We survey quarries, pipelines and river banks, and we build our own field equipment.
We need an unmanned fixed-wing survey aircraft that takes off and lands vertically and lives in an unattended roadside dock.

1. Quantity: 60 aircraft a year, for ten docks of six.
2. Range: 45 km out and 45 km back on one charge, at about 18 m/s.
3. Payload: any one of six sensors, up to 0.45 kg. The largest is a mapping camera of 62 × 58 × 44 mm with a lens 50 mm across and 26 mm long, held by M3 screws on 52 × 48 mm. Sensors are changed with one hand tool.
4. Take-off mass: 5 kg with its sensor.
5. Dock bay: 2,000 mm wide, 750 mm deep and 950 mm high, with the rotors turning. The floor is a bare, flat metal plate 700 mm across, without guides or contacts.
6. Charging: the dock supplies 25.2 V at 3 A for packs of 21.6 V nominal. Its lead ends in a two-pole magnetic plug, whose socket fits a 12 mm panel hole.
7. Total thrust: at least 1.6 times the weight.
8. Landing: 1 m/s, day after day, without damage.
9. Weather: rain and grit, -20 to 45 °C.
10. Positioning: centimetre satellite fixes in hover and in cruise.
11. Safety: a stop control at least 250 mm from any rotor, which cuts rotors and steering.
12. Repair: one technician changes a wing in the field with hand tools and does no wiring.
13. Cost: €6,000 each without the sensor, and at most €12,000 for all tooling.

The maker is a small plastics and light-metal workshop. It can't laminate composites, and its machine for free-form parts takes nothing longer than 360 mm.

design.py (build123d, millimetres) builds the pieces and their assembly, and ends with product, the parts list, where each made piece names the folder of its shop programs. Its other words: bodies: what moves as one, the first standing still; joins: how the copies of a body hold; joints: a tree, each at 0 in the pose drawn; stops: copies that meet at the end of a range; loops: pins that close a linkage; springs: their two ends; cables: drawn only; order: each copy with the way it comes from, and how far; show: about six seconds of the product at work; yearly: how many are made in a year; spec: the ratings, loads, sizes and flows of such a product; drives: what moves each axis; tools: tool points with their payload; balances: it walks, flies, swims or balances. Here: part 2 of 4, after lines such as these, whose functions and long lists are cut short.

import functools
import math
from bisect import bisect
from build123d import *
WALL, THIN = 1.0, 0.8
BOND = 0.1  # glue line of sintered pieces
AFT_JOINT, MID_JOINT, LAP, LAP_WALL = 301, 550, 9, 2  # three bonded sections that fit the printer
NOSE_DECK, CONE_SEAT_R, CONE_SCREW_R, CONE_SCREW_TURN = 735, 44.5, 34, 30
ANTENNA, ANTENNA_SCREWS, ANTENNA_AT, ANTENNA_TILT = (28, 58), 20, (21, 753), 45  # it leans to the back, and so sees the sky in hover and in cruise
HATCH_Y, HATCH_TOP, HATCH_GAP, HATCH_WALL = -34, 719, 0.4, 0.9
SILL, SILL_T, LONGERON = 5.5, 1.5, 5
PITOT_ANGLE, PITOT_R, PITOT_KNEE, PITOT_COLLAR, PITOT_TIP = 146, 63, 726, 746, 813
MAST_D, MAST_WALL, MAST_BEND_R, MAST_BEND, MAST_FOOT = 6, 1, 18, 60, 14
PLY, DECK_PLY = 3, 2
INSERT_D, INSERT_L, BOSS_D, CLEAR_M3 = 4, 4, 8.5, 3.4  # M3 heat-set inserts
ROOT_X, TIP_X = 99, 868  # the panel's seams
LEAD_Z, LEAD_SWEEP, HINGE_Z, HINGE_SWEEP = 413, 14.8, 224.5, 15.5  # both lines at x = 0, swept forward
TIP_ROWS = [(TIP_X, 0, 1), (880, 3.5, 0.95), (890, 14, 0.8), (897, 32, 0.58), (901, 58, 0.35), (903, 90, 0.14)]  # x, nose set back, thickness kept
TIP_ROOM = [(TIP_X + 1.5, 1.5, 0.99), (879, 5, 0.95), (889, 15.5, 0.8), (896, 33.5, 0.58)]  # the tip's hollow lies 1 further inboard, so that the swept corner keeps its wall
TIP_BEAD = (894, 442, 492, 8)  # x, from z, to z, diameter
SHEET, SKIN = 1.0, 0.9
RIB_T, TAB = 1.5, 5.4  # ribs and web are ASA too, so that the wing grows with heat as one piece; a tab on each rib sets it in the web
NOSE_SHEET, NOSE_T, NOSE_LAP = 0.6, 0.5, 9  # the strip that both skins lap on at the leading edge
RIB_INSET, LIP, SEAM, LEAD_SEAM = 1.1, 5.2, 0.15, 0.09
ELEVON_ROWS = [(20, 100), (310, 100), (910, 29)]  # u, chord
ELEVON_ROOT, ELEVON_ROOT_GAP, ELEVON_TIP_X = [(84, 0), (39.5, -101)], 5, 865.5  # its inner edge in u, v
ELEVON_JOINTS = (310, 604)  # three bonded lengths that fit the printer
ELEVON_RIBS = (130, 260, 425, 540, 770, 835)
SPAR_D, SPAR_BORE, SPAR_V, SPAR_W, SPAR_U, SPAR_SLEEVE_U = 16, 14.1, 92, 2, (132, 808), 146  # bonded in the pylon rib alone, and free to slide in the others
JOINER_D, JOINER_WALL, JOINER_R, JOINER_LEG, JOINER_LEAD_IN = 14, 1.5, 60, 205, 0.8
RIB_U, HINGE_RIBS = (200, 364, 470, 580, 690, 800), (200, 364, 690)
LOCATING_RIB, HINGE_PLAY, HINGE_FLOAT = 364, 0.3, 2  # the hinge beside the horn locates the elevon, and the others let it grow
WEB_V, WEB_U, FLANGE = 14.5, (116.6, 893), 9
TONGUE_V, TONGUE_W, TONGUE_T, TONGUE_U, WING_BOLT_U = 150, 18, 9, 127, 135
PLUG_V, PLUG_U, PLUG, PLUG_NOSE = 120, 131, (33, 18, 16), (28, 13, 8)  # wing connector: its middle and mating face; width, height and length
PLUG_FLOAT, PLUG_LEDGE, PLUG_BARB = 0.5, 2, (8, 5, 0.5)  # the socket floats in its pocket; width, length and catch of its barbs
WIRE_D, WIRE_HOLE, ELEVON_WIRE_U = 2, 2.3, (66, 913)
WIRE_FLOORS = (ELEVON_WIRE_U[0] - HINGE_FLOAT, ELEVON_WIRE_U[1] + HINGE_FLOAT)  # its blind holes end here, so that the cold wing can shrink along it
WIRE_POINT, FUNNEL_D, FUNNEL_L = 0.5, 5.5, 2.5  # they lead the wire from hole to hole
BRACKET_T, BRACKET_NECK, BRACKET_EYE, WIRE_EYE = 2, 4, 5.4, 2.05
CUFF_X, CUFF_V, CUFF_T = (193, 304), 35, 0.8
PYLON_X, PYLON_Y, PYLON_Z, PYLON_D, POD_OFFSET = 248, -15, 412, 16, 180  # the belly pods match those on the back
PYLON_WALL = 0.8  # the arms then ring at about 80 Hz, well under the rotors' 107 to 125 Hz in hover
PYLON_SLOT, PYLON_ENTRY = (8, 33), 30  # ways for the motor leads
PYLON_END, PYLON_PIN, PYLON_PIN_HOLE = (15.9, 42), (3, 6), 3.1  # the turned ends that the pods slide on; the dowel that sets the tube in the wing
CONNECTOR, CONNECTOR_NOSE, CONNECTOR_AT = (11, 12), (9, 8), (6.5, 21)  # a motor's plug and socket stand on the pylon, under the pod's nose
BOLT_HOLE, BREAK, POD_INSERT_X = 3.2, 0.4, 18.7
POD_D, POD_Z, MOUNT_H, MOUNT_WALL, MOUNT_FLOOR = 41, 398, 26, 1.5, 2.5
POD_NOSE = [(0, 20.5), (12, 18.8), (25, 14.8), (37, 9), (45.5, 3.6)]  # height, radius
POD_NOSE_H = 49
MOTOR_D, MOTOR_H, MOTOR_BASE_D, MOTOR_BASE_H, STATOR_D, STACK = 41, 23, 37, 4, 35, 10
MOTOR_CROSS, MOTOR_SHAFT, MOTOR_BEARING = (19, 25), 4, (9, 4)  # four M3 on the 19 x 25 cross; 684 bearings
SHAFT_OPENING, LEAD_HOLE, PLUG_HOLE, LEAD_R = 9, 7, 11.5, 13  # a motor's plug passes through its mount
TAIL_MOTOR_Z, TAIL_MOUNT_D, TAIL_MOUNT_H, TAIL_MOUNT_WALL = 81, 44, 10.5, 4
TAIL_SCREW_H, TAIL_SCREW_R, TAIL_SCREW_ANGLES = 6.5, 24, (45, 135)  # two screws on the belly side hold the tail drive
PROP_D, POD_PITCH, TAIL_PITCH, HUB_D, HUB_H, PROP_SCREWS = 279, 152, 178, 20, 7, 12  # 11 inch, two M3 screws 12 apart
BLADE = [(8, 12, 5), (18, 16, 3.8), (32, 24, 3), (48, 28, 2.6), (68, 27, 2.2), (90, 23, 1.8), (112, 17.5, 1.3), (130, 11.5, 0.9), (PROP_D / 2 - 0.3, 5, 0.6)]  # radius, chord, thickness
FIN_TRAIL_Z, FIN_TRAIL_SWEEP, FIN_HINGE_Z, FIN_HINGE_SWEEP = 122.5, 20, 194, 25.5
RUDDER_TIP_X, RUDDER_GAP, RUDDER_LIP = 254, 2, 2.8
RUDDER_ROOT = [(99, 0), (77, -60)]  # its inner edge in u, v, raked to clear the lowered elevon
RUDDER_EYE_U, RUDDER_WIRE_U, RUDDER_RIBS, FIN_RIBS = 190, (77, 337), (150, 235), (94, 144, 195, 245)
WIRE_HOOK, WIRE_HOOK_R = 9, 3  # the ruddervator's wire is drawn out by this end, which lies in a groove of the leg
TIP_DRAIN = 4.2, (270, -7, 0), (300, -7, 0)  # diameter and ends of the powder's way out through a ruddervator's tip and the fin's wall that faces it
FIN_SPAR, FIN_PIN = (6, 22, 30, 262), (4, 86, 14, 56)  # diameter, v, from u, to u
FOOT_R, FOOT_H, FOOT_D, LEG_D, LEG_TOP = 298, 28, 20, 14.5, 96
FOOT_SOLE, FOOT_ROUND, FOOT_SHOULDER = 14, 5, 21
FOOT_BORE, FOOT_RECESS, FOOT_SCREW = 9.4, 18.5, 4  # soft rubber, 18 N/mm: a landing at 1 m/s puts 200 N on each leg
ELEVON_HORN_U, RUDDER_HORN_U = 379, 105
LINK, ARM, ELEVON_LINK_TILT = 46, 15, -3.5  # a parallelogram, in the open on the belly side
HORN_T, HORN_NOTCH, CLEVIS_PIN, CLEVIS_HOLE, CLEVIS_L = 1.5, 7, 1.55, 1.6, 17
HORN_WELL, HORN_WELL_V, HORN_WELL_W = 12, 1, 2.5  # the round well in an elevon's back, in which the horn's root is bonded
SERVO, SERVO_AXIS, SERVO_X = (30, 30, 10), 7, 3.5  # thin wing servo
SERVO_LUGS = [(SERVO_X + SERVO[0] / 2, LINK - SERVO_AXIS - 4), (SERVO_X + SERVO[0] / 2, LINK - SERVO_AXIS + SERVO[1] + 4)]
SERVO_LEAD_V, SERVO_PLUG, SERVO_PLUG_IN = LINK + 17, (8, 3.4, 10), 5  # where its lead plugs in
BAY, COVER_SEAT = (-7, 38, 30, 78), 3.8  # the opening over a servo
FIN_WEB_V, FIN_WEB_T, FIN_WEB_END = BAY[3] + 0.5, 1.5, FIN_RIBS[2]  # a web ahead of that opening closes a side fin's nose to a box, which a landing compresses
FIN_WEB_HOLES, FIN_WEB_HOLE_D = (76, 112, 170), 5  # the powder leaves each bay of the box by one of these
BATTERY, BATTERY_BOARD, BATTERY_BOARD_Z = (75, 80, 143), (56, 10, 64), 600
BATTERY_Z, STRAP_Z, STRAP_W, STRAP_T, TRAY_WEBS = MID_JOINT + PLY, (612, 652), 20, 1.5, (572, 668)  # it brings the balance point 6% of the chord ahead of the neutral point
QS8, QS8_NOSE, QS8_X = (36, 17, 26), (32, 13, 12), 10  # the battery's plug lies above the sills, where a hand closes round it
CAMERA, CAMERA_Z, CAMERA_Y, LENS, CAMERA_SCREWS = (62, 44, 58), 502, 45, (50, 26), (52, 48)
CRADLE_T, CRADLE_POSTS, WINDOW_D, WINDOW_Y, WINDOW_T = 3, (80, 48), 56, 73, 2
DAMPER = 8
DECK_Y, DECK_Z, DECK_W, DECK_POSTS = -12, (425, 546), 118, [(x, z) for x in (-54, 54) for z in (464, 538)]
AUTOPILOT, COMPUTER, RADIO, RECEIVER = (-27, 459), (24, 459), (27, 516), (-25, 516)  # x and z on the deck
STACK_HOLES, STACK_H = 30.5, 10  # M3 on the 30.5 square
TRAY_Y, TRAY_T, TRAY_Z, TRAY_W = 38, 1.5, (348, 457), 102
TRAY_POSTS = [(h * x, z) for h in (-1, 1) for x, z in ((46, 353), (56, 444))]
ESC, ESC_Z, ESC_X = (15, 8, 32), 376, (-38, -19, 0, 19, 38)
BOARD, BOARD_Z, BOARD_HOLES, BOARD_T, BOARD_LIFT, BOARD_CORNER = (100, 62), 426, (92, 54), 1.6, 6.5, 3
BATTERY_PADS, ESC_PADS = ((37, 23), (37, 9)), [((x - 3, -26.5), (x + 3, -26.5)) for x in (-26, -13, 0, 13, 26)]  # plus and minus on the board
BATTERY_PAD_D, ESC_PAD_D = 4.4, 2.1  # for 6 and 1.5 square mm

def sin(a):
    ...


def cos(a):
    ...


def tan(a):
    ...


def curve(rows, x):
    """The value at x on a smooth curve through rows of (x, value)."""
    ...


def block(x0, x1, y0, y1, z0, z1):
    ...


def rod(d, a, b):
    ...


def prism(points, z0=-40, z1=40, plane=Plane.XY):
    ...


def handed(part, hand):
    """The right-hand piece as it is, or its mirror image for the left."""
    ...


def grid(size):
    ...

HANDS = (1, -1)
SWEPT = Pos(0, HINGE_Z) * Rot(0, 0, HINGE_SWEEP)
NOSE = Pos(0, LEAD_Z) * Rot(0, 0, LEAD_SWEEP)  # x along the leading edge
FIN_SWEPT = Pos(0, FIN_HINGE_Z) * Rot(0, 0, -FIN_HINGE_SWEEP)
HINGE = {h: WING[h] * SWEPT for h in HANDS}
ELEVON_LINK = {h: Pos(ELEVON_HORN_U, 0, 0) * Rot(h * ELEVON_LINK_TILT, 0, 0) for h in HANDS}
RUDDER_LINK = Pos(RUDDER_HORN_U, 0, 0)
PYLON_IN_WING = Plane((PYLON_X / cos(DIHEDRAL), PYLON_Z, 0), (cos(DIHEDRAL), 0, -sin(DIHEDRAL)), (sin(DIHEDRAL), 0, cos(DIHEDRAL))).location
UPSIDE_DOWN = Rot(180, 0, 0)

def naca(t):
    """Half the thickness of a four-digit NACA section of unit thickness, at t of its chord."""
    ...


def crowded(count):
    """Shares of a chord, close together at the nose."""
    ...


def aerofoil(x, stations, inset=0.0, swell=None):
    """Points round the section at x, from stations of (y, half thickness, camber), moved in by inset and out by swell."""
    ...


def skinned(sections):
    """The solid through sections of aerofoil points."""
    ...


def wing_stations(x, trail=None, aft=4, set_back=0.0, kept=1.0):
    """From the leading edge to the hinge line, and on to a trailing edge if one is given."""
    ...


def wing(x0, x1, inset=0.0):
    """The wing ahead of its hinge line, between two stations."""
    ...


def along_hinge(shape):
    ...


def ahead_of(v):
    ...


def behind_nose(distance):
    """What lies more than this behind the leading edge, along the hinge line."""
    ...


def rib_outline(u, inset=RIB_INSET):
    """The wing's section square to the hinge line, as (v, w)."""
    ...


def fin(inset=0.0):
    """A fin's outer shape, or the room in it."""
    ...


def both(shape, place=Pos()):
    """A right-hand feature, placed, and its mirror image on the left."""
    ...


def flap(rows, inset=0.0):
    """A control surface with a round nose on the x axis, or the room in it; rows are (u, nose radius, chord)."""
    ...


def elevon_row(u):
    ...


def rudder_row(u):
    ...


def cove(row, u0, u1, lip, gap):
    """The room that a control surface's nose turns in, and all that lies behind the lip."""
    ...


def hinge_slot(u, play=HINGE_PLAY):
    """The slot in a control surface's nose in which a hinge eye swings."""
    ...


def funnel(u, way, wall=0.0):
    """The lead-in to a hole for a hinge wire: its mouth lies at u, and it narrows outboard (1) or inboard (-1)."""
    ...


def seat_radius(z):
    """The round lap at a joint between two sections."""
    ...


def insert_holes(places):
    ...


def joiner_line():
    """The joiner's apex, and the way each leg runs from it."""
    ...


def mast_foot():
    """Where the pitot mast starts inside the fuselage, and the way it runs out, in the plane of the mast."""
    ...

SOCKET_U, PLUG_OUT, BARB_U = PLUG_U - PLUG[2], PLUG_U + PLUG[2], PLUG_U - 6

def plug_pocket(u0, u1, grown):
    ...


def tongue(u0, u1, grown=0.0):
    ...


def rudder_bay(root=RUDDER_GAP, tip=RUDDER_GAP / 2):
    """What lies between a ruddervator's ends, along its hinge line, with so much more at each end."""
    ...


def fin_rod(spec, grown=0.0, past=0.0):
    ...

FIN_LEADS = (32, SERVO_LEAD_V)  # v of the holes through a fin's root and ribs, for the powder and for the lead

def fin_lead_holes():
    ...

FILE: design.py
def make_middle_bulkhead():
    """The battery stands on it."""
    with BuildPart() as bulkhead:
        with BuildSketch():
            Circle(seat_radius(MID_JOINT) - LAP_WALL - 0.2)
            with Locations((0, HATCH_Y + SILL_T + 0.5)):
                Rectangle(200, 100, align=(Align.CENTER, Align.MAX), mode=Mode.SUBTRACT)
            with Locations((-52, 6), (52, 6)):
                SlotOverall(52, 24, rotation=90, mode=Mode.SUBTRACT)
            with Locations((0, 54)):
                SlotOverall(64, 20, mode=Mode.SUBTRACT)
            with Locations((-16, 7), (16, 7)):
                RectangleRounded(22, 46, 8, mode=Mode.SUBTRACT)
        extrude(amount=PLY)
    return bulkhead.part


ANTENNA_SEAT, BRACKET_PLATE, COAX_Y = Pos(0, *ANTENNA_AT) * Rot(ANTENNA_TILT, 0, 0), 3, 31
BRACKET_SEATS = [Pos(h * ANTENNA_SCREWS / 2, 0, NOSE_DECK + PLY) * UPSIDE_DOWN for h in HANDS]


def make_front_bulkhead():
    with BuildPart() as bulkhead:
        with BuildSketch():
            Circle(CONE_SEAT_R - 0.2)
            with Locations((0, COAX_Y)):
                Circle(5, mode=Mode.SUBTRACT)
            with PolarLocations(CONE_SCREW_R, 3, CONE_SCREW_TURN):
                Circle(CLEAR_M3 / 2, mode=Mode.SUBTRACT)
            with PolarLocations(ANTENNA_SCREWS / 2, 2):
                Circle(CLEAR_M3 / 2, mode=Mode.SUBTRACT)
            with Locations((-26, -12), (26, -12)):
                Circle(8, mode=Mode.SUBTRACT)
        extrude(amount=PLY)
    return bulkhead.part


def make_antenna_bracket():
    """A desk on the front bulkhead, open behind for the antenna's screws and lead."""
    floor, half = NOSE_DECK + PLY, ANTENNA[0] / 2 + 1
    (y, z), toe, crest = ANTENNA_AT, ANTENNA_AT[1] - floor - BRACKET_PLATE, 7
    top = (y + crest * cos(ANTENNA_TILT), z + crest * sin(ANTENNA_TILT))
    back = (top[0] + BRACKET_PLATE * sin(ANTENNA_TILT), top[1] - BRACKET_PLATE * cos(ANTENNA_TILT))
    with BuildPart() as bracket:
        with BuildSketch(Plane.YZ):
            Polygon((-5, floor), (back[0], floor), back, top, (y - toe / tan(ANTENNA_TILT), z - toe), (-5, z - toe), align=None)
        extrude(amount=half, both=True)
        add([seat * rod(BOSS_D, (0, 0, 0), (0, 0, -8)) for seat in BRACKET_SEATS])
        add(ANTENNA_SEAT * block(1.5 - half, half - 1.5, -12, 20, -BRACKET_PLATE, -40), mode=Mode.SUBTRACT)
        add([ANTENNA_SEAT * rod(d, (x, 0, 0), (x, 0, -BRACKET_PLATE)) for d, x in ((9, 0), (CLEAR_M3, -ANTENNA_SCREWS / 2), (CLEAR_M3, ANTENNA_SCREWS / 2))], mode=Mode.SUBTRACT)
        add(insert_holes(BRACKET_SEATS), mode=Mode.SUBTRACT)
    return bracket.part


def make_battery_tray():
    z0, z1 = BATTERY_Z + LAP, TRAY_WEBS[1] + 6
    with BuildPart() as tray:
        with BuildSketch():
            with Locations((0, (z0 + z1) / 2)):
                RectangleRounded(BATTERY[0], z1 - z0, 4)
                with GridLocations(32, 44, 2, 2):
                    RectangleRounded(20, 34, 6, mode=Mode.SUBTRACT)
        extrude(amount=PLY)
    return tray.part


def make_avionics_deck():
    with BuildPart() as deck:
        with BuildSketch():
            with Locations((0, sum(DECK_Z) / 2)):
                RectangleRounded(DECK_W, DECK_Z[1] - DECK_Z[0], 4)
            with Locations(*DECK_POSTS, *[(COMPUTER[0] + x, COMPUTER[1] + z) for x, z in grid((STACK_HOLES, STACK_HOLES))]):
                Circle(CLEAR_M3 / 2, mode=Mode.SUBTRACT)
            with Locations(AUTOPILOT, COMPUTER, RADIO, RECEIVER):
                Circle(9, mode=Mode.SUBTRACT)
        extrude(amount=DECK_PLY)
    return deck.part


TIE_W, TIE_T = 2.5, 0.9


def make_power_tray():
    """It spreads the controllers' heat into the cooling air."""
    with BuildPart() as tray:
        with BuildSketch():
            with Locations((0, sum(TRAY_Z) / 2)):
                RectangleRounded(TRAY_W, TRAY_Z[1] - TRAY_Z[0], 4)
            with Locations((0, TRAY_POSTS[1][1])):  # ears, so that a driver passes the board
                SlotCenterToCenter(2 * abs(TRAY_POSTS[1][0]), 9)
            with Locations(*TRAY_POSTS):
                Circle(CLEAR_M3 / 2, mode=Mode.SUBTRACT)
            with Locations(*[(x, BOARD_Z + z) for x, z in grid(BOARD_HOLES)]):
                Circle(2.1, mode=Mode.SUBTRACT)
            with Locations((0, ESC_Z)):
                with GridLocations(ESC_X[1] - ESC_X[0], 0, len(ESC_X) + 1, 1):
                    RectangleRounded(ESC_X[1] - ESC_X[0] - ESC[0], TIE_W + 2, 0.8, mode=Mode.SUBTRACT)
            with Locations((0, BOARD_Z)):
                RectangleRounded(80, 46, 8, mode=Mode.SUBTRACT)
        extrude(amount=TRAY_T)
    return tray.part


def make_power_board():
    with BuildPart() as board:
        with BuildSketch():
            RectangleRounded(*BOARD, BOARD_CORNER)
            with Locations(*grid(BOARD_HOLES)):
                Circle(BOLT_HOLE / 2, mode=Mode.SUBTRACT)
            with Locations(*BATTERY_PADS):
                Circle(BATTERY_PAD_D / 2, mode=Mode.SUBTRACT)
            with Locations(*[pad for pair in ESC_PADS for pad in pair]):
                Circle(ESC_PAD_D / 2, mode=Mode.SUBTRACT)
        extrude(amount=BOARD_T)
    return board.part


def make_payload_cradle():
    """Each of the six payloads has such a cradle; this one takes the mapping camera."""
    with BuildPart() as cradle:
        with BuildSketch():
            RectangleRounded(CAMERA[0] + 4, CAMERA[2] + 4, 4)
            with GridLocations(0, CRADLE_POSTS[1], 1, 2):
                SlotCenterToCenter(CRADLE_POSTS[0], 10)
        extrude(amount=CRADLE_T)
        with BuildSketch(Plane.XY.offset(CRADLE_T)):
            RectangleRounded(CAMERA[0] + 4, CAMERA[2] + 4, 4)
            RectangleRounded(CAMERA[0] + 0.6, CAMERA[2] + 0.6, 2.5, mode=Mode.SUBTRACT)
        extrude(amount=6)
        Hole(LENS[0] / 2 + 0.5)
        with Locations(*grid(CRADLE_POSTS), *grid(CAMERA_SCREWS)):
            Hole(CLEAR_M3 / 2)
    return cradle.part


def make_pitot_mast():
    foot, way = mast_foot()
    with BuildPart() as mast:
        with BuildLine():
            Line(foot, foot + way * MAST_FOOT)
            TangentArc(foot + way * MAST_FOOT, (PITOT_R, 0, PITOT_KNEE), tangent=way)
            Line((PITOT_R, 0, PITOT_KNEE), (PITOT_R, 0, PITOT_COLLAR))
        with BuildSketch(Plane(foot, z_dir=way)):
            Circle(MAST_D / 2)
            Circle(MAST_D / 2 - MAST_WALL, mode=Mode.SUBTRACT)
        sweep()
    return mast.part


def make_wing_joiner():
    apex, right, left = joiner_line()
    run = JOINER_R * tan((180 - right.get_angle(left)) / 2)
    with BuildPart() as joiner:
        with BuildLine():
            Line(apex + left * JOINER_LEG, apex + left * run)
            TangentArc(apex + left * run, apex + right * run, tangent=-left)
            Line(apex + right * run, apex + right * JOINER_LEG)
        with BuildSketch(Plane(apex + left * JOINER_LEG, z_dir=-left)):
            Circle(JOINER_D / 2)
            Circle(JOINER_D / 2 - JOINER_WALL, mode=Mode.SUBTRACT)
        sweep()
        chamfer([e for e in joiner.edges().filter_by(GeomType.CIRCLE) if abs(e.radius - JOINER_D / 2) < 0.01 and (e.arc_center - apex).length > JOINER_LEG - 1], JOINER_LEAD_IN)
    return joiner.part


# ---------------------------------------------------------------- wings

def bay(grown=0.0, z0=0, z1=-30):
    """The opening over a servo, about its horn."""
    x0, x1, y0, y1 = BAY
    with BuildPart() as opening:
        with BuildSketch(Plane.XY.offset(z0)):
            with Locations(((x0 + x1) / 2, (y0 + y1) / 2)):
                RectangleRounded(x1 - x0 + 2 * grown, y1 - y0 + 2 * grown, 5 + grown)
        extrude(amount=z1 - z0)
    return opening.part


def servo_posts(z0, z1, d):
    return [rod(d, (x, y, z0), (x, y, z1)) for x, y in SERVO_LUGS]


def skin_hole(face):
    """Where the pylon passes the back (1) or belly (-1) skin, along the hinge line."""
    return tuple((SWEPT.inverse() * PYLON_IN_WING * Pos(0, 0, 2.5 + face * 15)).position)[:2]


SKIN_HOLE_D, NOTCH_V = PYLON_D + 2, 10


def make_wing_skin(face, hand):
    """face: 1 the back, -1 the belly."""
    with BuildPart() as skin:
        add(along_hinge(wing(ROOT_X + SEAM, TIP_X - SEAM)))
        add(block(0, 1000, LIP, 250, face * LEAD_SEAM, face * 40), mode=Mode.INTERSECT)
        add(along_hinge(wing(ROOT_X - 10, TIP_X + 10, SKIN)), mode=Mode.SUBTRACT)
        with Locations(skin_hole(face)):
            Cylinder(SKIN_HOLE_D / 2, 80, mode=Mode.SUBTRACT)
        if face < 0:
            with BuildSketch():
                with Locations((ELEVON_HORN_U, 0)):
                    RectangleRounded(HORN_NOTCH, 2 * NOTCH_V, 3)
            extrude(amount=-30, mode=Mode.SUBTRACT)
            add(Pos(ELEVON_HORN_U, 0) * bay(), mode=Mode.SUBTRACT)
    return handed(skin.part, hand)


NOSE_STRIP_X = ((ROOT_X + FLANGE) / cos(LEAD_SWEEP) + 0.5, (TIP_X - FLANGE) / cos(LEAD_SWEEP) - NOSE_LAP * tan(LEAD_SWEEP) - 0.5)


def make_nose_strip(hand):
    """It lies along x, with the leading edge at y = 0."""
    with BuildPart() as strip:
        add(NOSE.inverse() * wing(ROOT_X - 10, TIP_X + 10, RIB_INSET - BOND))
        add(block(*NOSE_STRIP_X, -NOSE_LAP, 5, -30, 30), mode=Mode.INTERSECT)
        add(NOSE.inverse() * wing(ROOT_X - 10, TIP_X + 10, RIB_INSET - BOND + NOSE_T), mode=Mode.SUBTRACT)
    return handed(strip.part, hand)


def tab(u):
    """What a rib whose inboard face is at u sticks through the rear web."""
    return block(u, u + RIB_T, WEB_V, WEB_V + RIB_T + 0.5, -TAB / 2, TAB / 2)


PYLON_TAB_U, FRAME_TAB_U = 262, ELEVON_HORN_U + BAY[1] + 2.5


def spar_rod(d, u0, u1):
    return rod(d, (u0, SPAR_V, SPAR_W), (u1, SPAR_V, SPAR_W))


def make_root_rib(hand):
    """A closed wall, which keeps what leaks into the wing out of the fuselage"""
    with BuildPart() as room:
        add(along_hinge(wing(ROOT_X + 1.6, ROOT_X + FLANGE + 2, RIB_INSET + 1)) & ahead_of(WEB_V + 1.2))
        add(tongue(100, 200, 0.6), mode=Mode.SUBTRACT)
    with BuildPart() as rib:
        add(along_hinge(wing(ROOT_X, ROOT_X + FLANGE, RIB_INSET)) & ahead_of(WEB_V))
        add(room.part, mode=Mode.SUBTRACT)
        add([boss & along_hinge(wing(ROOT_X + 0.5, ROOT_X + 40, RIB_INSET)) for boss in (spar_rod(SPAR_D + 3.2, 100, SPAR_SLEEVE_U), plug_pocket(100, PLUG_OUT + 1.5, 1.2))])
        add(tongue(TONGUE_U, 150))
        chamfer(rib.faces().sort_by(Axis.X).filter_by(lambda f: abs(f.center().X - TONGUE_U) < 0.01 and abs(f.center().Y - TONGUE_V) < 1)[0].edges(), 1)
        add([spar_rod(SPAR_D + 2 * BOND, 100, 200), plug_pocket(100, PLUG_OUT, BOND), plug_pocket(100, 200, -PLUG_LEDGE)], mode=Mode.SUBTRACT)
        add(rod(INSERT_D, (WING_BOLT_U, TONGUE_V, -10), (WING_BOLT_U, TONGUE_V, 10)), mode=Mode.SUBTRACT)
    return handed(rib.part, hand)


def make_wing_rib(u):
    """Flat, in v and w; u is its inboard face. Its nose is stepped for the nose strip."""
    points, nose = rib_outline(u + RIB_T), rib_outline(u + RIB_T, RIB_INSET + NOSE_T + 0.1)
    half, step = max(w for _, w in points) - SPAR_W, max(v for v, _ in rib_outline(u, 0)) - NOSE_LAP - 1
    with BuildPart() as rib:
        with BuildSketch():
            for outline, cut_at, side in ((points, step, Align.MIN), (nose, WEB_V + RIB_T, Align.MAX)):
                with BuildLine():
                    Spline(*outline)
                    Line(outline[-1], outline[0])
                make_face()
                with Locations((cut_at, 0)):
                    Rectangle(60, 60, align=(side, Align.CENTER), mode=Mode.SUBTRACT)
            with Locations((WEB_V, 0)):
                Rectangle(2 * RIB_T, TAB, align=(Align.MIN, Align.CENTER))
            with Locations((SPAR_V, SPAR_W)):
                Circle(SPAR_D / 2 + BOND, mode=Mode.SUBTRACT)
            with Locations((PLUG_V + 2, SPAR_W + 0.5)):
                SlotOverall(32, round(2 * half - 12), mode=Mode.SUBTRACT)
            with Locations((60, 1.3)):
                SlotOverall(34, round(2 * half - 14), mode=Mode.SUBTRACT)
        extrude(amount=RIB_T)
    return rib.part


def bracket_u(u):
    return u + RIB_T + BRACKET_T / 2


def make_rear_web():
    """Flat, in u and w; it is the same in both wings. It butts on the root rib, and its slots set the station and twist of all the others."""
    stations = [WEB_U[0] + (WEB_U[1] - WEB_U[0]) * k / 2 for k in range(3)]
    back = [(u, curve(rib_outline(u, RIB_INSET - 0.08)[:6], WEB_V)) for u in stations]
    belly = [(u, curve(rib_outline(u, RIB_INSET - 0.08)[:-7:-1], WEB_V)) for u in stations]
    with BuildPart() as web:
        with BuildSketch():
            Polygon(*belly, *back[::-1], align=None)
            for u in (*RIB_U, PYLON_TAB_U, FRAME_TAB_U):
                with Locations((u - BOND, 0)):
                    Rectangle(RIB_T + BRACKET_T * (u in HINGE_RIBS) + 2 * BOND, TAB + 2 * BOND, align=(Align.MIN, Align.CENTER), mode=Mode.SUBTRACT)
        extrude(amount=RIB_T)
    return web.part


def make_hinge_bracket():
    with BuildPart() as bracket:
        with BuildSketch():
            Circle(BRACKET_EYE / 2)
            Polygon((0, -BRACKET_NECK / 2), (WEB_V - 2, -BRACKET_NECK / 2), (WEB_V, -BRACKET_EYE / 2), (WEB_V + RIB_T, -BRACKET_EYE / 2), (WEB_V + RIB_T, -5), (40, -5),
                    (40, 5), (WEB_V + RIB_T, 5), (WEB_V + RIB_T, BRACKET_EYE / 2), (WEB_V, BRACKET_EYE / 2), (WEB_V - 2, BRACKET_NECK / 2), (0, BRACKET_NECK / 2), align=None)
            Circle(WIRE_EYE / 2, mode=Mode.SUBTRACT)
            with Locations((23, 0), (33, 0)):
                Circle(2, mode=Mode.SUBTRACT)  # keys for the resin
        extrude(amount=BRACKET_T)
    return bracket.part


def make_pylon_rib(hand):
    x, pylon = PYLON_IN_WING.position.X, SWEPT.inverse() * PYLON_IN_WING
    with BuildPart() as room:
        add(along_hinge(wing(x - 14, x + 14, RIB_INSET + 1) - block(x - 0.8, x + 0.8, 0, 600, -40, 40)) & ahead_of(WEB_V + RIB_T + 1.2) & behind_nose(NOSE_LAP + 2))
        add([spar_rod(SPAR_D + 3.2, 200, 400), pylon * rod(PYLON_D + 5, (0, 0, -30), (0, 0, 30))], mode=Mode.SUBTRACT)
    with BuildPart() as rib:
        add(along_hinge(wing(x - 12, x + 12, RIB_INSET)) & ahead_of(WEB_V + RIB_T + BOND) & behind_nose(NOSE_LAP + 1))
        add(room.part, mode=Mode.SUBTRACT)
        add(tab(PYLON_TAB_U))
        add([spar_rod(SPAR_D + 2 * BOND, 200, 400), pylon * rod(PYLON_D + 2 * BOND, (0, 0, -30), (0, 0, 30))], mode=Mode.SUBTRACT)
        add(HINGE[1].inverse() * rod(PYLON_PIN_HOLE, (PYLON_X, PYLON_Y, PYLON_Z), (PYLON_X + PYLON_D, PYLON_Y, PYLON_Z)), mode=Mode.SUBTRACT)
        add(pylon * block(-14, 0, -PYLON_SLOT[0] / 2, PYLON_SLOT[0] / 2, -11.5, 11.5), mode=Mode.SUBTRACT)  # the motor leads enter the tube here
        with BuildSketch(Plane.YZ.offset(240)):
            with Locations((52, 1), (148, 2.5)):
                SlotOverall(36, 12)
        extrude(amount=90, mode=Mode.SUBTRACT)
    return handed(rib.part, hand)


def make_servo_frame(hand):
    link, u0, u1 = ELEVON_LINK[1], ELEVON_HORN_U + SERVO_X + 1, FRAME_TAB_U + RIB_T
    with BuildPart() as frame:
        add([block(FRAME_TAB_U, u1, WEB_V + RIB_T + BOND, SPAR_V + 14, -30, 30) & along_hinge(wing(300, 450, RIB_INSET)), tab(FRAME_TAB_U)])
        add(link * block(u0 - ELEVON_HORN_U, u1 - ELEVON_HORN_U - 0.5, 28, SPAR_V - 6, SERVO[2] / 2 + 0.2, SERVO[2] / 2 + 1.8))
        add(spar_rod(SPAR_D + 3, u0, u1 - 0.5))
        add([link * post for post in servo_posts(1, 6, 7)])
        add([(link * block(SERVO_X + 1.5, u1 - ELEVON_HORN_U - 0.7, y - 0.6, y + 0.6, SERVO[2] / 2 + 1, 30)) & along_hinge(wing(300, 450, RIB_INSET)) for _, y in SERVO_LUGS])
        add([spar_rod(SPAR_D + 2 * BOND, 300, 500), *[link * post for post in servo_posts(0, 8, 3)]], mode=Mode.SUBTRACT)
    return handed(frame.part, hand)


def servo_cover(outer, inner, over, link):
    """A piece of the skin, with two posts that clamp the servo's lugs."""
    with BuildPart() as room:
        add(inner)
        add([link * post for post in servo_posts(-1, -30, 7)], mode=Mode.SUBTRACT)
    with BuildPart() as cover:
        add(outer & (over * bay(-0.3)))
        add(room.part, mode=Mode.SUBTRACT)
        add([link * hole for hole in servo_posts(1, -30, 2.3) + servo_posts(-COVER_SEAT, -30, 4.6)], mode=Mode.SUBTRACT)
        add(link * block(-20, 50, 0, 100, -1, 20), mode=Mode.SUBTRACT)
        add(link * block(-3, 3, LINK - 10, LINK + 10, 0, -20), mode=Mode.SUBTRACT)  # the servo's arm stands through
    return cover.part


def make_wing_servo_cover(hand):
    return handed(servo_cover(along_hinge(wing(300, 450)), along_hinge(wing(290, 460, SKIN)), Pos(ELEVON_HORN_U, 0), ELEVON_LINK[1]), hand)


def tip_stations(x, set_back, kept):
    (u0, c0), (u1, c1) = ELEVON_ROWS[1:]
    a, b = (SWEPT * Pos(u0, -c0)).position, (SWEPT * Pos(u1, -c1)).position
    return wing_stations(x, a.Y + (b.Y - a.Y) * (x - a.X) / (b.X - a.X), 2, set_back, kept)


def make_wing_tip(hand):
    x, z0, z1, d = TIP_BEAD
    room = skinned([aerofoil(row[0], tip_stations(*row)[:12], SKIN) for row in TIP_ROOM])
    with BuildPart() as tip:
        add(skinned([aerofoil(row[0], tip_stations(*row)) for row in TIP_ROWS]))
        with BuildSketch(Plane.XY):  # the bead at the tip's trailing corner
            with BuildLine():
                Spline((x, z0), (x + 0.4 * d, z0 + 3), (x + d / 2, z0 + 14), (x + 0.35 * d, z1 - 14), (x, z1))
                Line((x, z1), (x, z0))
            make_face()
        revolve(axis=Axis((x, 0, 0), (0, 1, 0)))
        add(wing(TIP_X - FLANGE, TIP_X + 0.5, RIB_INSET) & (SWEPT * ahead_of(WEB_V)))
        add(room, mode=Mode.SUBTRACT)
        add(wing(TIP_X - FLANGE - 1, TIP_X + 3, RIB_INSET + 0.9) & (SWEPT * ahead_of(WEB_V + 14)), mode=Mode.SUBTRACT)
        add([SWEPT * hole for hole in (rod(WIRE_D + 2 * BOND, (880, 0, 0), (WIRE_FLOORS[1], 0, 0)), funnel(TIP_X / cos(HINGE_SWEEP) - 0.8, 1))], mode=Mode.SUBTRACT)
    return handed(tip.part, hand)


def make_pylon_cuff(face, hand):
    with BuildPart() as cuff:
        add(wing(*CUFF_X, -BOND - CUFF_T))
        add(SWEPT * block(0, 1000, CUFF_V, 250, face * BOND / 2, face * 40), mode=Mode.INTERSECT)
        with BuildSketch(Plane(PYLON_IN_WING * Rot(90, 0, 0))):  # the collar round the tube
            with BuildLine():
                foot, top = (PYLON_D / 2 + 7, 2.5 + face * 14), (PYLON_D / 2 + 1.3, 2.5 + face * 26)
                SagittaArc(foot, top, face * 1.3)
                Polyline(top, (0, top[1]), (0, face * 8), (foot[0], face * 8), foot)
            make_face()
        revolve(axis=Axis(Plane(PYLON_IN_WING).origin, Plane(PYLON_IN_WING).z_dir))
        add(wing(CUFF_X[0] - 10, CUFF_X[1] + 10, -BOND), mode=Mode.SUBTRACT)
        add(PYLON_IN_WING * rod(PYLON_D + 0.6, (0, 0, -40), (0, 0, 40)), mode=Mode.SUBTRACT)
    return handed(cuff.part, hand)


def flap_rib(u, nose, chord):
    """A rib in a control surface, with a hole for the powder to leave by."""
    return block(u - 0.45, u + 0.45, -150, 20, -20, 20) - rod(1.15 * nose, (u - 1, -1.4 * nose, 0), (u + 1, -1.4 * nose, 0))


def horn_slot():
    return prism([(3.3, 3.3), (3.3, -20), (-16.5, -20), (-16.5, 2.2)], -HORN_T / 2 - BOND, HORN_T / 2 + BOND, Plane.YZ)


def horn_well(grown=0.0):
    return rod(HORN_WELL + 2 * grown, (0, HORN_WELL_V, HORN_WELL_W - grown), (0, HORN_WELL_V, 20))

def make_elevon(part, hand=1):
    """part: 0 inner, 1 middle, 2 outer. Each but the inner plugs into the one inboard of it."""
    u0, u1 = (ELEVON_ROWS[0][0], *ELEVON_JOINTS, ELEVON_ROWS[-1][0])[part:part + 2]
    (ua, va), (ub, vb) = ELEVON_ROOT
    def between(inset):
        inboard = prism([(ua + inset, 30), (ua + inset, va), (ub + inset, vb), (1000, vb), (1000, 30)])
        return inboard & along_hinge(block(0, ELEVON_TIP_X - inset, 0, 600, -40, 40))
    slots = [(bracket_u(u), HINGE_PLAY if u == LOCATING_RIB else HINGE_FLOAT) for u in HINGE_RIBS if u0 < u < u1]
    eyes = [(u - play - BRACKET_T / 2 - 2, u + play + BRACKET_T / 2 + 2) for u, play in slots]
    ribs, link = [u for u in ELEVON_RIBS if u0 < u < u1], ELEVON_LINK[1]
    walls = [u + 0.4 - FUNNEL_L for u in ribs] + [a + 1 - FUNNEL_L for a, _ in eyes] + [u0 + 1.4 - FUNNEL_L] * bool(part)  # the mouths of the wire's funnels
    with BuildPart() as room:
        add(flap([elevon_row(u) for u in (u0 + 1.5 * bool(part), u1)], THIN) & between(1.2))
        add([flap_rib(*elevon_row(u)) for u in ribs], mode=Mode.SUBTRACT)
        add([block(a, b, -5.5, 20, -20, 20) for a, b in eyes], mode=Mode.SUBTRACT)
        add([funnel(u, 1, 1) for u in walls], mode=Mode.SUBTRACT)
        if part == 1:
            add([link * horn_well(THIN), link * block(-2, 2, -18, 20, -20, 20)], mode=Mode.SUBTRACT)
    with BuildPart() as elevon:
        add(flap([elevon_row(u0), elevon_row(u1)]) & between(0))
        add(room.part, mode=Mode.SUBTRACT)
        if part:
            add(flap([elevon_row(u0 - 8), elevon_row(u0)], THIN + 0.25))
            add(flap([elevon_row(u0 - 9), elevon_row(u0 + 2)], 2 * THIN + 0.3) & block(0, 1000, -100, -4, -20, 20), mode=Mode.SUBTRACT)
            add(flap([elevon_row(u0 - 9), elevon_row(u0 - 0.5)], 2 * THIN + 0.3) & block(0, 1000, -5, 20, -20, 20), mode=Mode.SUBTRACT)
        add([hinge_slot(*slot) for slot in slots], mode=Mode.SUBTRACT)
        add([rod(WIRE_HOLE, (0, 0, 0), (1000, 0, 0)), *[funnel(u - 0.05, 1) for u in walls]], mode=Mode.SUBTRACT)
        if part == 1:
            add([link * horn_well(), link * horn_slot()], mode=Mode.SUBTRACT)
    return handed(elevon.part, hand)


def make_horn():
    """Flat: x forward, y out from the hinge wire, which passes through it."""
    with BuildPart() as horn:
        with BuildSketch():
            Polygon((3, -3), (2.3, ARM + 2.3), (-2.6, ARM + 2.3), (-7, 4), (-16, 2), (-16, -2), align=None)
            fillet(vertices().group_by(Axis.Y)[-1], 2)
            Circle(WIRE_EYE / 2, mode=Mode.SUBTRACT)
            with Locations((0, ARM)):
                Circle(CLEVIS_HOLE / 2, mode=Mode.SUBTRACT)
        extrude(amount=HORN_T)
    return horn.part


def make_elevon_hinge_wire():
    with BuildPart() as wire:
        with BuildSketch(Plane.YZ.offset(ELEVON_WIRE_U[0])):
            Circle(WIRE_D / 2)
        extrude(amount=ELEVON_WIRE_U[1] - ELEVON_WIRE_U[0])
        chamfer(wire.edges().filter_by(GeomType.CIRCLE), WIRE_POINT)
    return wire.part


HOOK_BEND = 90 - FIN_HINGE_SWEEP  # the hook hangs along the leg
HOOK_CORNER, HOOK_WAY = Vector(RUDDER_WIRE_U[1], 0), Vector(cos(HOOK_BEND), -sin(HOOK_BEND))


def make_ruddervator_hinge_wire():
    with BuildPart() as wire:
        with BuildLine():
            FilletPolyline((RUDDER_WIRE_U[0], 0), HOOK_CORNER, HOOK_CORNER + HOOK_WAY * WIRE_HOOK, radius=WIRE_HOOK_R)
        with BuildSketch(Plane.YZ.offset(RUDDER_WIRE_U[0])):
            Circle(WIRE_D / 2)
        sweep()
        chamfer([edge for face in wire.faces().filter_by(GeomType.PLANE) for edge in face.edges()], WIRE_POINT)
    return wire.part


# ---------------------------------------------------------------- pylons and pods

PYLON_HALF = POD_OFFSET + POD_D / 2


def make_pylon():
    with BuildPart() as pylon:
        with BuildSketch():
            bore, end, shoulder = PYLON_D / 2 - PYLON_WALL, PYLON_END[0] / 2, PYLON_HALF - PYLON_END[1]
            Polygon((bore, 0), (PYLON_D / 2, 0), (PYLON_D / 2, shoulder), (end, shoulder), (end, PYLON_HALF - BREAK), (end - BREAK, PYLON_HALF), (bore, PYLON_HALF), align=None)
            mirror(about=Plane.XZ)
        revolve(axis=Axis.Y)
        with BuildSketch(Plane.YZ):
            SlotOverall(PYLON_ENTRY, PYLON_SLOT[0])
        extrude(amount=-PYLON_D, mode=Mode.SUBTRACT)
        add(rod(PYLON_PIN_HOLE, (0, 0, 0), (PYLON_D, 0, 0)), mode=Mode.SUBTRACT)
        with BuildSketch():
            with Locations((0, -PYLON_HALF), (0, PYLON_HALF)):  # forked, so that a pod slides on and off past both leads
                SlotOverall(2 * PYLON_SLOT[1], PYLON_SLOT[0], rotation=90)
        extrude(amount=PYLON_D, both=True, mode=Mode.SUBTRACT)
        with BuildSketch(Plane.YZ):
            with Locations((-POD_OFFSET, 0), (POD_OFFSET, 0)):
                Circle(BOLT_HOLE / 2)
        extrude(amount=PYLON_D, both=True, mode=Mode.SUBTRACT)
    return pylon.part


MOTOR_HOLES = [(s * d / 2 * cos(45), s * k * d / 2 * sin(45)) for d, k in zip(MOTOR_CROSS, (1, -1)) for s in (1, -1)]
LEAD_HOLES = [(LEAD_R, 0), (0, LEAD_R), (-LEAD_R, 0), (0, -LEAD_R)]


def motor_face(plug_hole=LEAD_HOLE):
    """The holes that a motor needs in what carries it."""
    with BuildSketch() as holes:
        Circle(SHAFT_OPENING / 2)
        with Locations(*MOTOR_HOLES):
            Circle(BOLT_HOLE / 2)
        for places, d in ((LEAD_HOLES[::2], LEAD_HOLE), (LEAD_HOLES[1::2], plug_hole)):
            with Locations(*places):
                Circle(d / 2)
    return holes.sketch


def make_motor_mount():
    with BuildPart() as mount:
        with BuildSketch(Plane.XZ):
            bore = POD_D / 2 - MOUNT_WALL
            Polygon((0, 0), (POD_D / 2 - BREAK, 0), (POD_D / 2, BREAK), (POD_D / 2, MOUNT_H), (bore + BREAK, MOUNT_H), (bore, MOUNT_H - BREAK), (bore, MOUNT_FLOOR), (0, MOUNT_FLOOR), align=None)
        revolve(axis=Axis.Z)
        extrude(motor_face(PLUG_HOLE), amount=MOUNT_FLOOR, mode=Mode.SUBTRACT)
        with Locations((0, 0, PYLON_Z - POD_Z)):
            Cylinder(PYLON_D / 2, 2 * POD_D, rotation=(90, 0, 0), mode=Mode.SUBTRACT)
            Cylinder(BOLT_HOLE / 2, 2 * POD_D, rotation=(0, 90, 0), mode=Mode.SUBTRACT)
        add([Solid.make_cone(PYLON_D / 2 + BREAK, 0, PYLON_D / 2 + BREAK, Plane((0, h * POD_D / 2, PYLON_Z - POD_Z), z_dir=(0, -h, 0))) for h in HANDS], mode=Mode.SUBTRACT)
    return mount.part


def make_pod_nose():
    """z = 0 lies on the mount's rim. Its two legs reach down beside the pylon and take the screws that pin the pod to it."""
    bolt, r = PYLON_Z - POD_Z - MOUNT_H, POD_D / 2 - MOUNT_WALL - 0.15
    roof = CONNECTOR_AT[1] + 2 * CONNECTOR[1] + 0.2 - MOUNT_H
    with BuildPart() as nose:
        with BuildSketch(Plane.XZ):
            with BuildLine():
                outer = [(r, z) for z, r in POD_NOSE]
                inner = [(r - 1, 1.5), *[(r - 1.1, z) for z, r in POD_NOSE[1:-1]], (0, POD_NOSE_H - 3)]
                Spline(*outer)
                SagittaArc(outer[-1], (0, POD_NOSE_H), -0.7)
                Line((0, POD_NOSE_H), inner[-1])
                Spline(*inner)
                Polyline(inner[0], (r - 1, bolt - 5), (r - 0.2, bolt - 5), (r, bolt - 4.5), (r, 0), outer[0])
            make_face()
        revolve(axis=Axis.Z)
        mouth = roof - CONNECTOR[1] - 4
        add(rod(CONNECTOR[0] + 0.4 + 2 * THIN, (0, CONNECTOR_AT[0], mouth), (0, CONNECTOR_AT[0], roof + 1)))  # a holster that keeps the motor's plug and socket together
        with BuildSketch(Plane.YZ):
            Polygon((CONNECTOR_AT[0], roof), (CONNECTOR_AT[0], mouth), *[(curve(POD_NOSE, z) - 0.6, z) for z in (mouth, POD_NOSE[1][0], roof)], align=None)
        extrude(amount=0.5, both=True)
        add([rod(CONNECTOR[0] + 0.4, (0, CONNECTOR_AT[0], 0), (0, CONNECTOR_AT[0], roof)), block(-3.7, 3.7, -2, CONNECTOR_AT[0] + 2, 0, roof + 2)], mode=Mode.SUBTRACT)
        add(rod(2 * r - 1, (0, 0, bolt - 5), (0, 0, bolt + 5)) & block(-30, 30, -4.5, 4.5, -30, 0))
        add(block(-PYLON_D / 2 - 0.2, PYLON_D / 2 + 0.2, -30, 30, -30, bolt + PYLON_D / 2 + 0.5), mode=Mode.SUBTRACT)
        add([rod(CLEAR_M3, (-30, 0, bolt), (30, 0, bolt)), *both(rod(INSERT_D, (POD_INSERT_X - INSERT_L - 1, 0, bolt), (30, 0, bolt)))], mode=Mode.SUBTRACT)
    return nose.part


def make_tail_motor_mount():
    """A cup that slides into the tail with the motor on it."""
    with BuildPart() as mount:
        with BuildSketch(Plane.XZ):
            r, bore = TAIL_MOUNT_D / 2, TAIL_MOUNT_D / 2 - TAIL_MOUNT_WALL
            Polygon((0, 0), (r - BREAK, 0), (r, BREAK), (r, TAIL_MOUNT_H - BREAK), (r - BREAK, TAIL_MOUNT_H), (bore + BREAK, TAIL_MOUNT_H), (bore, TAIL_MOUNT_H - BREAK), (bore, MOUNT_FLOOR), (0, MOUNT_FLOOR), align=None)
        revolve(axis=Axis.Z)
        extrude(motor_face(), amount=MOUNT_FLOOR, mode=Mode.SUBTRACT)  # the cooling air leaves by these holes
        add([Rot(0, 0, a) * rod(3, (bore - 1, 0, TAIL_SCREW_H), (r + 1, 0, TAIL_SCREW_H)) for a in TAIL_SCREW_ANGLES], mode=Mode.SUBTRACT)
    return mount.part


# ---------------------------------------------------------------- fins

def make_fin(hand):
    """hand 0 is the plain fin on the back; the side fins carry a servo and a ruddervator."""
    leg = Pos(FOOT_R, 0, 0)
    with BuildPart() as room:
        add(fin(THIN) & block(0, 400, FOOT_H + 14, 400, -30, 30))
        for u in FIN_RIBS:
            add(FIN_SWEPT * block(u - 0.45, u + 0.45, -100, 150, -20, 20).cut(*[rod(7, (u - 1, v, 0), (u + 1, v, 0)) for v in (-14, *FIN_LEADS)]), mode=Mode.SUBTRACT)
        add(FIN_SWEPT * block(40, FIN_SPAR[3] - 2, FIN_SPAR[1] - 0.45, FIN_SPAR[1] + 0.45, -20, 20), mode=Mode.SUBTRACT)  # a web from the spar to each face
        add([FIN_SWEPT * fin_rod(FIN_PIN, 1.2, 2), FIN_SWEPT * fin_rod((*FIN_SPAR[:3], 85), 1.2)], mode=Mode.SUBTRACT)
        if hand:
            add(FIN_SWEPT * (rudder_bay(RUDDER_GAP + 1.3, RUDDER_GAP / 2 + 1.2) & cove(rudder_row, 30, 330, RUDDER_LIP + 2.5, 1.6)), mode=Mode.SUBTRACT)
            add([FIN_SWEPT * RUDDER_LINK * post for post in servo_posts(1, 20, 7)] + [FIN_SWEPT * rod(6, (u0, 0, 0), (u1, 0, 0)) for u0, u1 in ((60, RUDDER_ROOT[0][0]), (270, RUDDER_WIRE_U[1]))], mode=Mode.SUBTRACT)
            holes = [rod(FIN_WEB_HOLE_D, (u, FIN_WEB_V - 1, 0), (u, FIN_WEB_V + FIN_WEB_T + 1, 0)) for u in FIN_WEB_HOLES]
            add(FIN_SWEPT * block(0, FIN_WEB_END, FIN_WEB_V, FIN_WEB_V + FIN_WEB_T, -20, 20).cut(*holes), mode=Mode.SUBTRACT)
    with BuildPart() as blade:
        add(fin() & block(0, 400, FOOT_H, 400, -30, 30))
        with BuildSketch():  # the round leg that ends in the foot
            with BuildLine():
                Polyline((FOOT_R, LEG_TOP), (FOOT_R, FOOT_H), (FOOT_R + LEG_D / 2, FOOT_H), (FOOT_R + LEG_D / 2, FOOT_H + 28))
                TangentArc((FOOT_R + LEG_D / 2, FOOT_H + 28), (FOOT_R + 3.5, LEG_TOP), tangent=(0, 1))
                Line((FOOT_R + 3.5, LEG_TOP), (FOOT_R, LEG_TOP))
            make_face()
        revolve(axis=Axis((FOOT_R, 0, 0), (0, 1, 0)))
        add(room.part, mode=Mode.SUBTRACT)
        if hand:
            add(FIN_SWEPT * (rudder_bay() & cove(rudder_row, 32, 328, RUDDER_LIP, 0.6)), mode=Mode.SUBTRACT)
            u0, u1 = RUDDER_EYE_U - BRACKET_T / 2, RUDDER_EYE_U + BRACKET_T / 2
            add([FIN_SWEPT * s for s in (rod(BRACKET_EYE, (u0, 0, 0), (u1, 0, 0)), block(u0, u1, 0, rudder_row(u0)[1] + 1.2, -BRACKET_NECK / 2, BRACKET_NECK / 2))])
            add(FIN_SWEPT * rod(WIRE_D + 2 * BOND, (RUDDER_WIRE_U[0] - 0.5, 0, 0), (RUDDER_WIRE_U[1] + 6, 0, 0)), mode=Mode.SUBTRACT)
            add(FIN_SWEPT * rod(*TIP_DRAIN), mode=Mode.SUBTRACT)
            x, y, _ = (FIN_SWEPT * Pos(HOOK_CORNER)).position
            add(prism([(x - 3.5, y + 1.5), (x - 1.2, y - 3), (x - 1.2, y - WIRE_HOOK - 3), (x + 9, y - WIRE_HOOK - 3), (x + 9, y + 1.5)], -WIRE_D / 2 - 0.2, WIRE_D / 2 + 0.2), mode=Mode.SUBTRACT)
            add([FIN_SWEPT * RUDDER_LINK * cut for cut in (bay(), *servo_posts(0, 5, 3), block(-1.5, 1.5, 0, 7.5, -3, -20))], mode=Mode.SUBTRACT)
        add([FIN_SWEPT * hole for hole in (fin_rod(FIN_SPAR, BOND, 0.5), fin_rod(FIN_PIN, BOND, 0.5), *fin_lead_holes())], mode=Mode.SUBTRACT)
        add(leg * rod(FOOT_SCREW + 1, (0, FOOT_H - 1, 0), (0, FOOT_H + 9, 0)), mode=Mode.SUBTRACT)  # the foot's insert
    with BuildPart() as along_its_hinge:
        add(FIN_SWEPT.inverse() * blade.part)
    return handed(along_its_hinge.part, hand or 1)


def make_fin_servo_cover(hand):
    swept = FIN_SWEPT.inverse()
    return handed(servo_cover(swept * fin(), swept * fin(THIN), RUDDER_LINK, RUDDER_LINK), hand)


def make_ruddervator(hand):
    def between(inset):
        return rudder_bay(-inset, -RUDDER_GAP / 2 - inset)
    rows = [rudder_row(30), rudder_row(315)]
    walls = [u + FUNNEL_L for u in (*[u - 0.4 for u in RUDDER_RIBS], RUDDER_EYE_U + 2, RUDDER_HORN_U + 1.5)]  # the mouths of the wire's funnels
    with BuildPart() as room:
        add(flap(rows, THIN) & between(1.2))
        add([flap_rib(*rudder_row(u)) for u in RUDDER_RIBS], mode=Mode.SUBTRACT)
        add([block(RUDDER_EYE_U - 3, RUDDER_EYE_U + 3, -5, 20, -20, 20), RUDDER_LINK * block(-2, 2, -18, 20, -20, 20)], mode=Mode.SUBTRACT)
        add([funnel(u, -1, 1) for u in walls], mode=Mode.SUBTRACT)
    with BuildPart() as surface:
        add(flap(rows) & between(0))
        add(room.part, mode=Mode.SUBTRACT)
        add([hinge_slot(RUDDER_EYE_U), rod(WIRE_HOLE, (0, 0, 0), (400, 0, 0)), *[funnel(u + 0.05, -1) for u in walls], RUDDER_LINK * horn_slot()], mode=Mode.SUBTRACT)
        add([rod(4.2, (85, -12, 0), (99, -12, 0)), rod(*TIP_DRAIN)], mode=Mode.SUBTRACT)  # drains
    return handed(surface.part, hand)


def make_foot():
    """A hollow rubber buffer; its screw lies deep inside, so that only rubber meets the deck."""
    with BuildPart() as foot:
        with BuildSketch(Plane.XZ):
            bore, recess = FOOT_SCREW / 2 + 0.1, FOOT_BORE / 2
            Polygon((recess, 0), (FOOT_SOLE / 2, 0), (FOOT_D / 2, FOOT_ROUND), (FOOT_D / 2, FOOT_SHOULDER), (LEG_D / 2, FOOT_H), (bore, FOOT_H), (bore, FOOT_RECESS), (recess, FOOT_RECESS), align=None)
            fillet([v for v in vertices() if v.X > FOOT_D / 2 - 0.01], 8)
        revolve(axis=Axis.Z)
    return foot.part


# ---------------------------------------------------------------- bought units

def ring(outer, inner, z0, z1):
    with BuildPart() as tube:
        with BuildSketch(Plane.XY.offset(z0)):
            Circle(outer / 2)
            if inner:
                Circle(inner / 2, mode=Mode.SUBTRACT)
        extrude(amount=z1 - z0)
    return tube.part


BEARING_Z = (1.5, MOTOR_H - 8)


def make_motor_base():
    """The motor stands on z = 0, with its propeller toward +z."""
    holes = [(x, -y) for x, y in MOTOR_HOLES]
    with BuildPart() as base:
        with BuildSketch():
            Circle(MOTOR_BASE_D / 2)
            with Locations(*LEAD_HOLES):
                Circle(LEAD_HOLE / 2, mode=Mode.SUBTRACT)
            with Locations(*holes):
                Circle(1.5, mode=Mode.SUBTRACT)
        extrude(amount=MOTOR_BASE_H)
        add(ring(12, 0, 0, BEARING_Z[1] + MOTOR_BEARING[1]))
        add([ring(MOTOR_BEARING[0], 0, 0, BEARING_Z[0] + MOTOR_BEARING[1]), ring(7.5, 0, 0, MOTOR_H), ring(MOTOR_BEARING[0], 0, BEARING_Z[1], MOTOR_H)], mode=Mode.SUBTRACT)
    return base.part


def make_motor_stator():
    middle = (MOTOR_BASE_H + MOTOR_H - 2.5) / 2
    with BuildPart() as stator:
        with Locations((0, 0, middle)):
            Cylinder(STATOR_D / 2, STACK)
            Cylinder(STATOR_D / 2 - 1.5, STACK + 4.5)  # the coils stand out above and below
            Cylinder(6, MOTOR_H, mode=Mode.SUBTRACT)
            with PolarLocations(STATOR_D * 0.42, 12, 15):
                Box(STATOR_D * 0.3, 1.3, MOTOR_H, mode=Mode.SUBTRACT)
    return stator.part


def make_motor_bell():
    with BuildPart() as bell:
        with BuildSketch(Plane.XZ):
            r, shaft = MOTOR_D / 2, MOTOR_SHAFT / 2 - 0.02
            Polygon((0, 0.3), (3, 0.3), (3, BEARING_Z[0] - 0.1), (shaft, BEARING_Z[0] - 0.1), (shaft, MOTOR_H - 3.9), (9, MOTOR_H - 3.7), (9, MOTOR_H - 2.5), (r - 1.2, MOTOR_H - 2.5), (r - 1.2, MOTOR_BASE_H + 0.4), (r, MOTOR_BASE_H + 0.4),
                    (r, MOTOR_H - 2.2), (r - 1.2, MOTOR_H - 1), (9, MOTOR_H - 1), (9, MOTOR_H), (shaft, MOTOR_H), (shaft, MOTOR_H + 4), (0, MOTOR_H + 4), align=None)
        revolve(axis=Axis.Z)
        with BuildSketch(Plane.XY.offset(MOTOR_BASE_H + 3)):  # fourteen magnets
            with PolarLocations((STATOR_D / 2 + 0.3 + r - 1) / 2, 14):
                Rectangle(r - 1 - STATOR_D / 2 - 0.3, 6)
        extrude(amount=STACK + 0.5)
        with BuildSketch(Plane.XY.offset(MOTOR_H - 3)):
            with PolarLocations(14, 6):
                RectangleRounded(6.5, 9, 2)
        extrude(amount=3, mode=Mode.SUBTRACT)
        add([Pos(h * PROP_SCREWS / 2, 0) * ring(3, 0, MOTOR_H - 4, MOTOR_H) for h in HANDS], mode=Mode.SUBTRACT)
    return bell.part


def make_propeller(pitch, hand):
    """Its hub lies on z = 0, and it blows toward +z; hand 1 turns right-handed about +z."""
    sections = []
    for r, chord, thickness in BLADE:
        twist = min(math.degrees(math.atan(pitch / (2 * math.pi * r))), 1.15 * r - 4)
        stations = [(chord * (0.42 - t), thickness * naca(t) + 0.12 * t, -0.1 * chord * t * (1 - t)) for t in crowded(6)]
        sections.append([Vector(r, p.Y * cos(twist) + p.Z * sin(twist), HUB_H / 2 + p.Z * cos(twist) - p.Y * sin(twist)) for p in aerofoil(r, stations)])
    blade = skinned(sections) if hand > 0 else skinned(sections).mirror(Plane.XZ)
    with BuildPart() as propeller:
        add(ring(HUB_D, 0, 0, HUB_H))
        with PolarLocations(0, 2):
            add(blade)
        Hole(MOTOR_SHAFT / 2)
        with Locations((PROP_SCREWS / 2, 0), (-PROP_SCREWS / 2, 0)):
            Hole(1.55)
    return propeller.part


SERVO_SOCKET = Plane((SERVO_X + SERVO_PLUG_IN - SERVO_PLUG[2], SERVO_LEAD_V, 0), (0, 1, 0), (1, 0, 0)).location


def make_servo_case():
    """About the horn that it drives: its output lies LINK ahead, along x."""
    with BuildPart() as case:
        with BuildSketch():
            with Locations((SERVO_X, LINK - SERVO_AXIS)):
                RectangleRounded(SERVO[0], SERVO[1], 1, align=Align.MIN)
        extrude(amount=SERVO[2] / 2, both=True)
        with BuildSketch():
            SlotCenterPoint((SERVO_LUGS[0][0], (SERVO_LUGS[0][1] + SERVO_LUGS[1][1]) / 2), SERVO_LUGS[1], 7)
            with Locations(*SERVO_LUGS):
                Circle(1.1, mode=Mode.SUBTRACT)
        extrude(amount=1, both=True)
        add([rod(5.1, (SERVO_X, LINK, 0), (SERVO_X + 5.1, LINK, 0)), SERVO_SOCKET * make_plug(SERVO_PLUG[0] - 0.06, SERVO_PLUG[1] - 0.06, SERVO_PLUG[2])], mode=Mode.SUBTRACT)
    return case.part


def make_servo_output():
    """The splined shaft along x, with its arm toward +z."""
    with BuildPart() as output:
        with BuildSketch(Plane.YZ):
            Circle(3.6)
            Polygon((3.2, 0), (2.2, ARM), (-2.2, ARM), (-3.2, 0), align=None)
            with Locations((0, ARM)):
                Circle(2.2)
                Circle(CLEVIS_HOLE / 2, mode=Mode.SUBTRACT)
        extrude(amount=HORN_T / 2, both=True)
        add([rod(7, (0, 0, 0), (SERVO_X - 0.2, 0, 0)), rod(5, (0, 0, 0), (SERVO_X + 5, 0, 0)), rod(4, (-2, 0, 0), (0, 0, 0))])
    return output.part


def make_clevis():
    """Its pin lies along x at the origin; its spring leaves run toward +y, to the tapped barrel."""
    with BuildPart() as clevis:
        with BuildSketch(Plane.YZ):
            SlotCenterPoint((5, 0), (10, 0), 3.4)
        extrude(amount=HORN_T / 2 + 0.7, both=True)
        add(block(-HORN_T / 2 - 0.1, HORN_T / 2 + 0.1, -3, 10, -3, 3), mode=Mode.SUBTRACT)
        add([rod(3.5, (0, 10, 0), (0, CLEVIS_L, 0)), rod(CLEVIS_PIN, (-HORN_T / 2 - 0.5, 0, 0), (HORN_T / 2 + 0.5, 0, 0))])
        add(rod(2, (0, 9, 0), (0, CLEVIS_L, 0)), mode=Mode.SUBTRACT)
    return clevis.part


def make_carbon(d, bore, u0, u1):
    with BuildPart() as tube:
        with BuildSketch(Plane.YZ.offset(u0)):
            Circle(d / 2)
            if bore:
                Circle(bore / 2, mode=Mode.SUBTRACT)
        extrude(amount=u1 - u0)
    return tube.part


def make_screw(d, length, head, height, key):
    """key is the hexagon socket of a cap or button head; 0 gives a pan head with a cross recess."""
    with BuildPart() as screw:
        add(ring(head, 0, 0, height))
        fillet(screw.edges().group_by(Axis.Z)[-1], 0.3 if height >= d else 0.75 * height)
        add(ring(d, 0, -length, 0))
        with BuildSketch(Plane.XY.offset(height)):
            if key:
                RegularPolygon(key / 2, 6, major_radius=False)
            else:
                Rectangle(d, 0.5)
                Rectangle(0.5, d)
        extrude(amount=-0.6 * height, mode=Mode.SUBTRACT)
    return screw.part


def make_standoff(length):
    with BuildPart() as standoff:
        with BuildSketch():
            RegularPolygon(2.75, 6, major_radius=False)
            Circle(1.5, mode=Mode.SUBTRACT)
        extrude(amount=length)
    return standoff.part


def make_damper():
    with BuildPart() as damper:
        add([ring(DAMPER, 0, 0, DAMPER), ring(3, 0, -5, 0)])
        add(ring(3, 0, DAMPER - 4.5, DAMPER), mode=Mode.SUBTRACT)
    return damper.part


SOCKET_PITCH, SOCKET_IN = 7, 4


def make_module(width, length, height, sockets=0, fins=0, holes=0):
    """An electronic unit on z = 0, with a row of plain sockets along each end of its top."""
    with BuildPart() as module:
        with BuildSketch():
            RectangleRounded(width, length, 1.5)
        extrude(amount=height)
        if fins:
            with Locations((0, 0, height)):
                with GridLocations(2.4, 0, fins, 1):
                    Box(1.2, length * 0.6, height * 0.6, mode=Mode.SUBTRACT)
        if sockets:
            with Locations((0, 0, height)):
                with GridLocations(SOCKET_PITCH, length - 2 * SOCKET_IN, sockets, 2):
                    Box(SOCKET_PITCH - 1.5, 4.5, 6, mode=Mode.SUBTRACT)
        if holes:
            with Locations(*grid((holes, holes))):
                Hole(1.6)
                with Locations((0, 0, 1.6)):
                    Cylinder(3.6, height, align=(Align.CENTER, Align.CENTER, Align.MIN), mode=Mode.SUBTRACT)
    return module.part


def make_band(width, depth, wide, thick, corner):
    """A tie drawn round a section of width by depth."""
    with BuildPart() as band:
        with BuildSketch():
            RectangleRounded(width + 2 * thick, depth + 2 * thick, corner + thick)
            RectangleRounded(width, depth, corner, mode=Mode.SUBTRACT)
        extrude(amount=wide / 2, both=True)
    return band.part


def make_battery_strap():
    """Drawn round tray, cells and protection board."""
    corners = [(BATTERY[0] / 2 + 0.02, BATTERY[1] / 2 + PLY + 0.02), (BATTERY[0] / 2 + 0.02, 0.5 - BATTERY[1] / 2), (BATTERY_BOARD[0] / 2 - 0.5, -BATTERY[1] / 2 - BATTERY_BOARD[1] - 0.02)]
    outline = corners + [(-x, y) for x, y in corners[::-1]]
    with BuildPart() as strap:
        with BuildSketch():
            Polygon(*outline[::-1], align=None)
            offset(amount=STRAP_T)
            Polygon(*outline[::-1], align=None, mode=Mode.SUBTRACT)
        extrude(amount=STRAP_W / 2, both=True)
    return strap.part


BATTERY_PLUG = (QS8_X, -(BATTERY[1] + QS8[1]) / 2 - 0.3, BATTERY_BOARD_Z - QS8[2])  # the middle of its mating face


def make_battery():
    x, y, z = BATTERY_PLUG
    with BuildPart() as battery:
        with BuildSketch():
            RectangleRounded(BATTERY[0], BATTERY[1], 2)
        extrude(amount=BATTERY[2])
        fillet(battery.edges().group_by(Axis.Z)[-1].filter_by(Axis.X) + battery.edges().group_by(Axis.Z)[-1].filter_by(Axis.Y), 1.5)
        with BuildSketch(Plane.YZ):  # the wrap follows the outer cells of the top row
            RectangleRounded(BATTERY[1], 2 * BATTERY[2], 8)
        extrude(amount=BATTERY[0], both=True, mode=Mode.INTERSECT)
        with BuildSketch(Plane.XY.offset(BATTERY_BOARD_Z - BATTERY_Z)):
            with Locations((0, -BATTERY[1] / 2)):
                RectangleRounded(BATTERY_BOARD[0], 2 * BATTERY_BOARD[1], 2)
        extrude(amount=BATTERY_BOARD[2])
        add(Pos(x, y + 0.5, z - BATTERY_Z) * make_plug(QS8[0], QS8[1] + 1, QS8[2] + 1))
        add(Pos(x, y, z - BATTERY_Z) * make_plug(*QS8_NOSE), mode=Mode.SUBTRACT)
    return battery.part


def make_battery_plug():
    with BuildPart() as plug:
        add([make_plug(QS8_NOSE[0] + 0.06, QS8_NOSE[1] + 0.06, QS8_NOSE[2]), Pos(0, 0, -QS8[2]) * make_plug(*QS8)])
    return plug.part
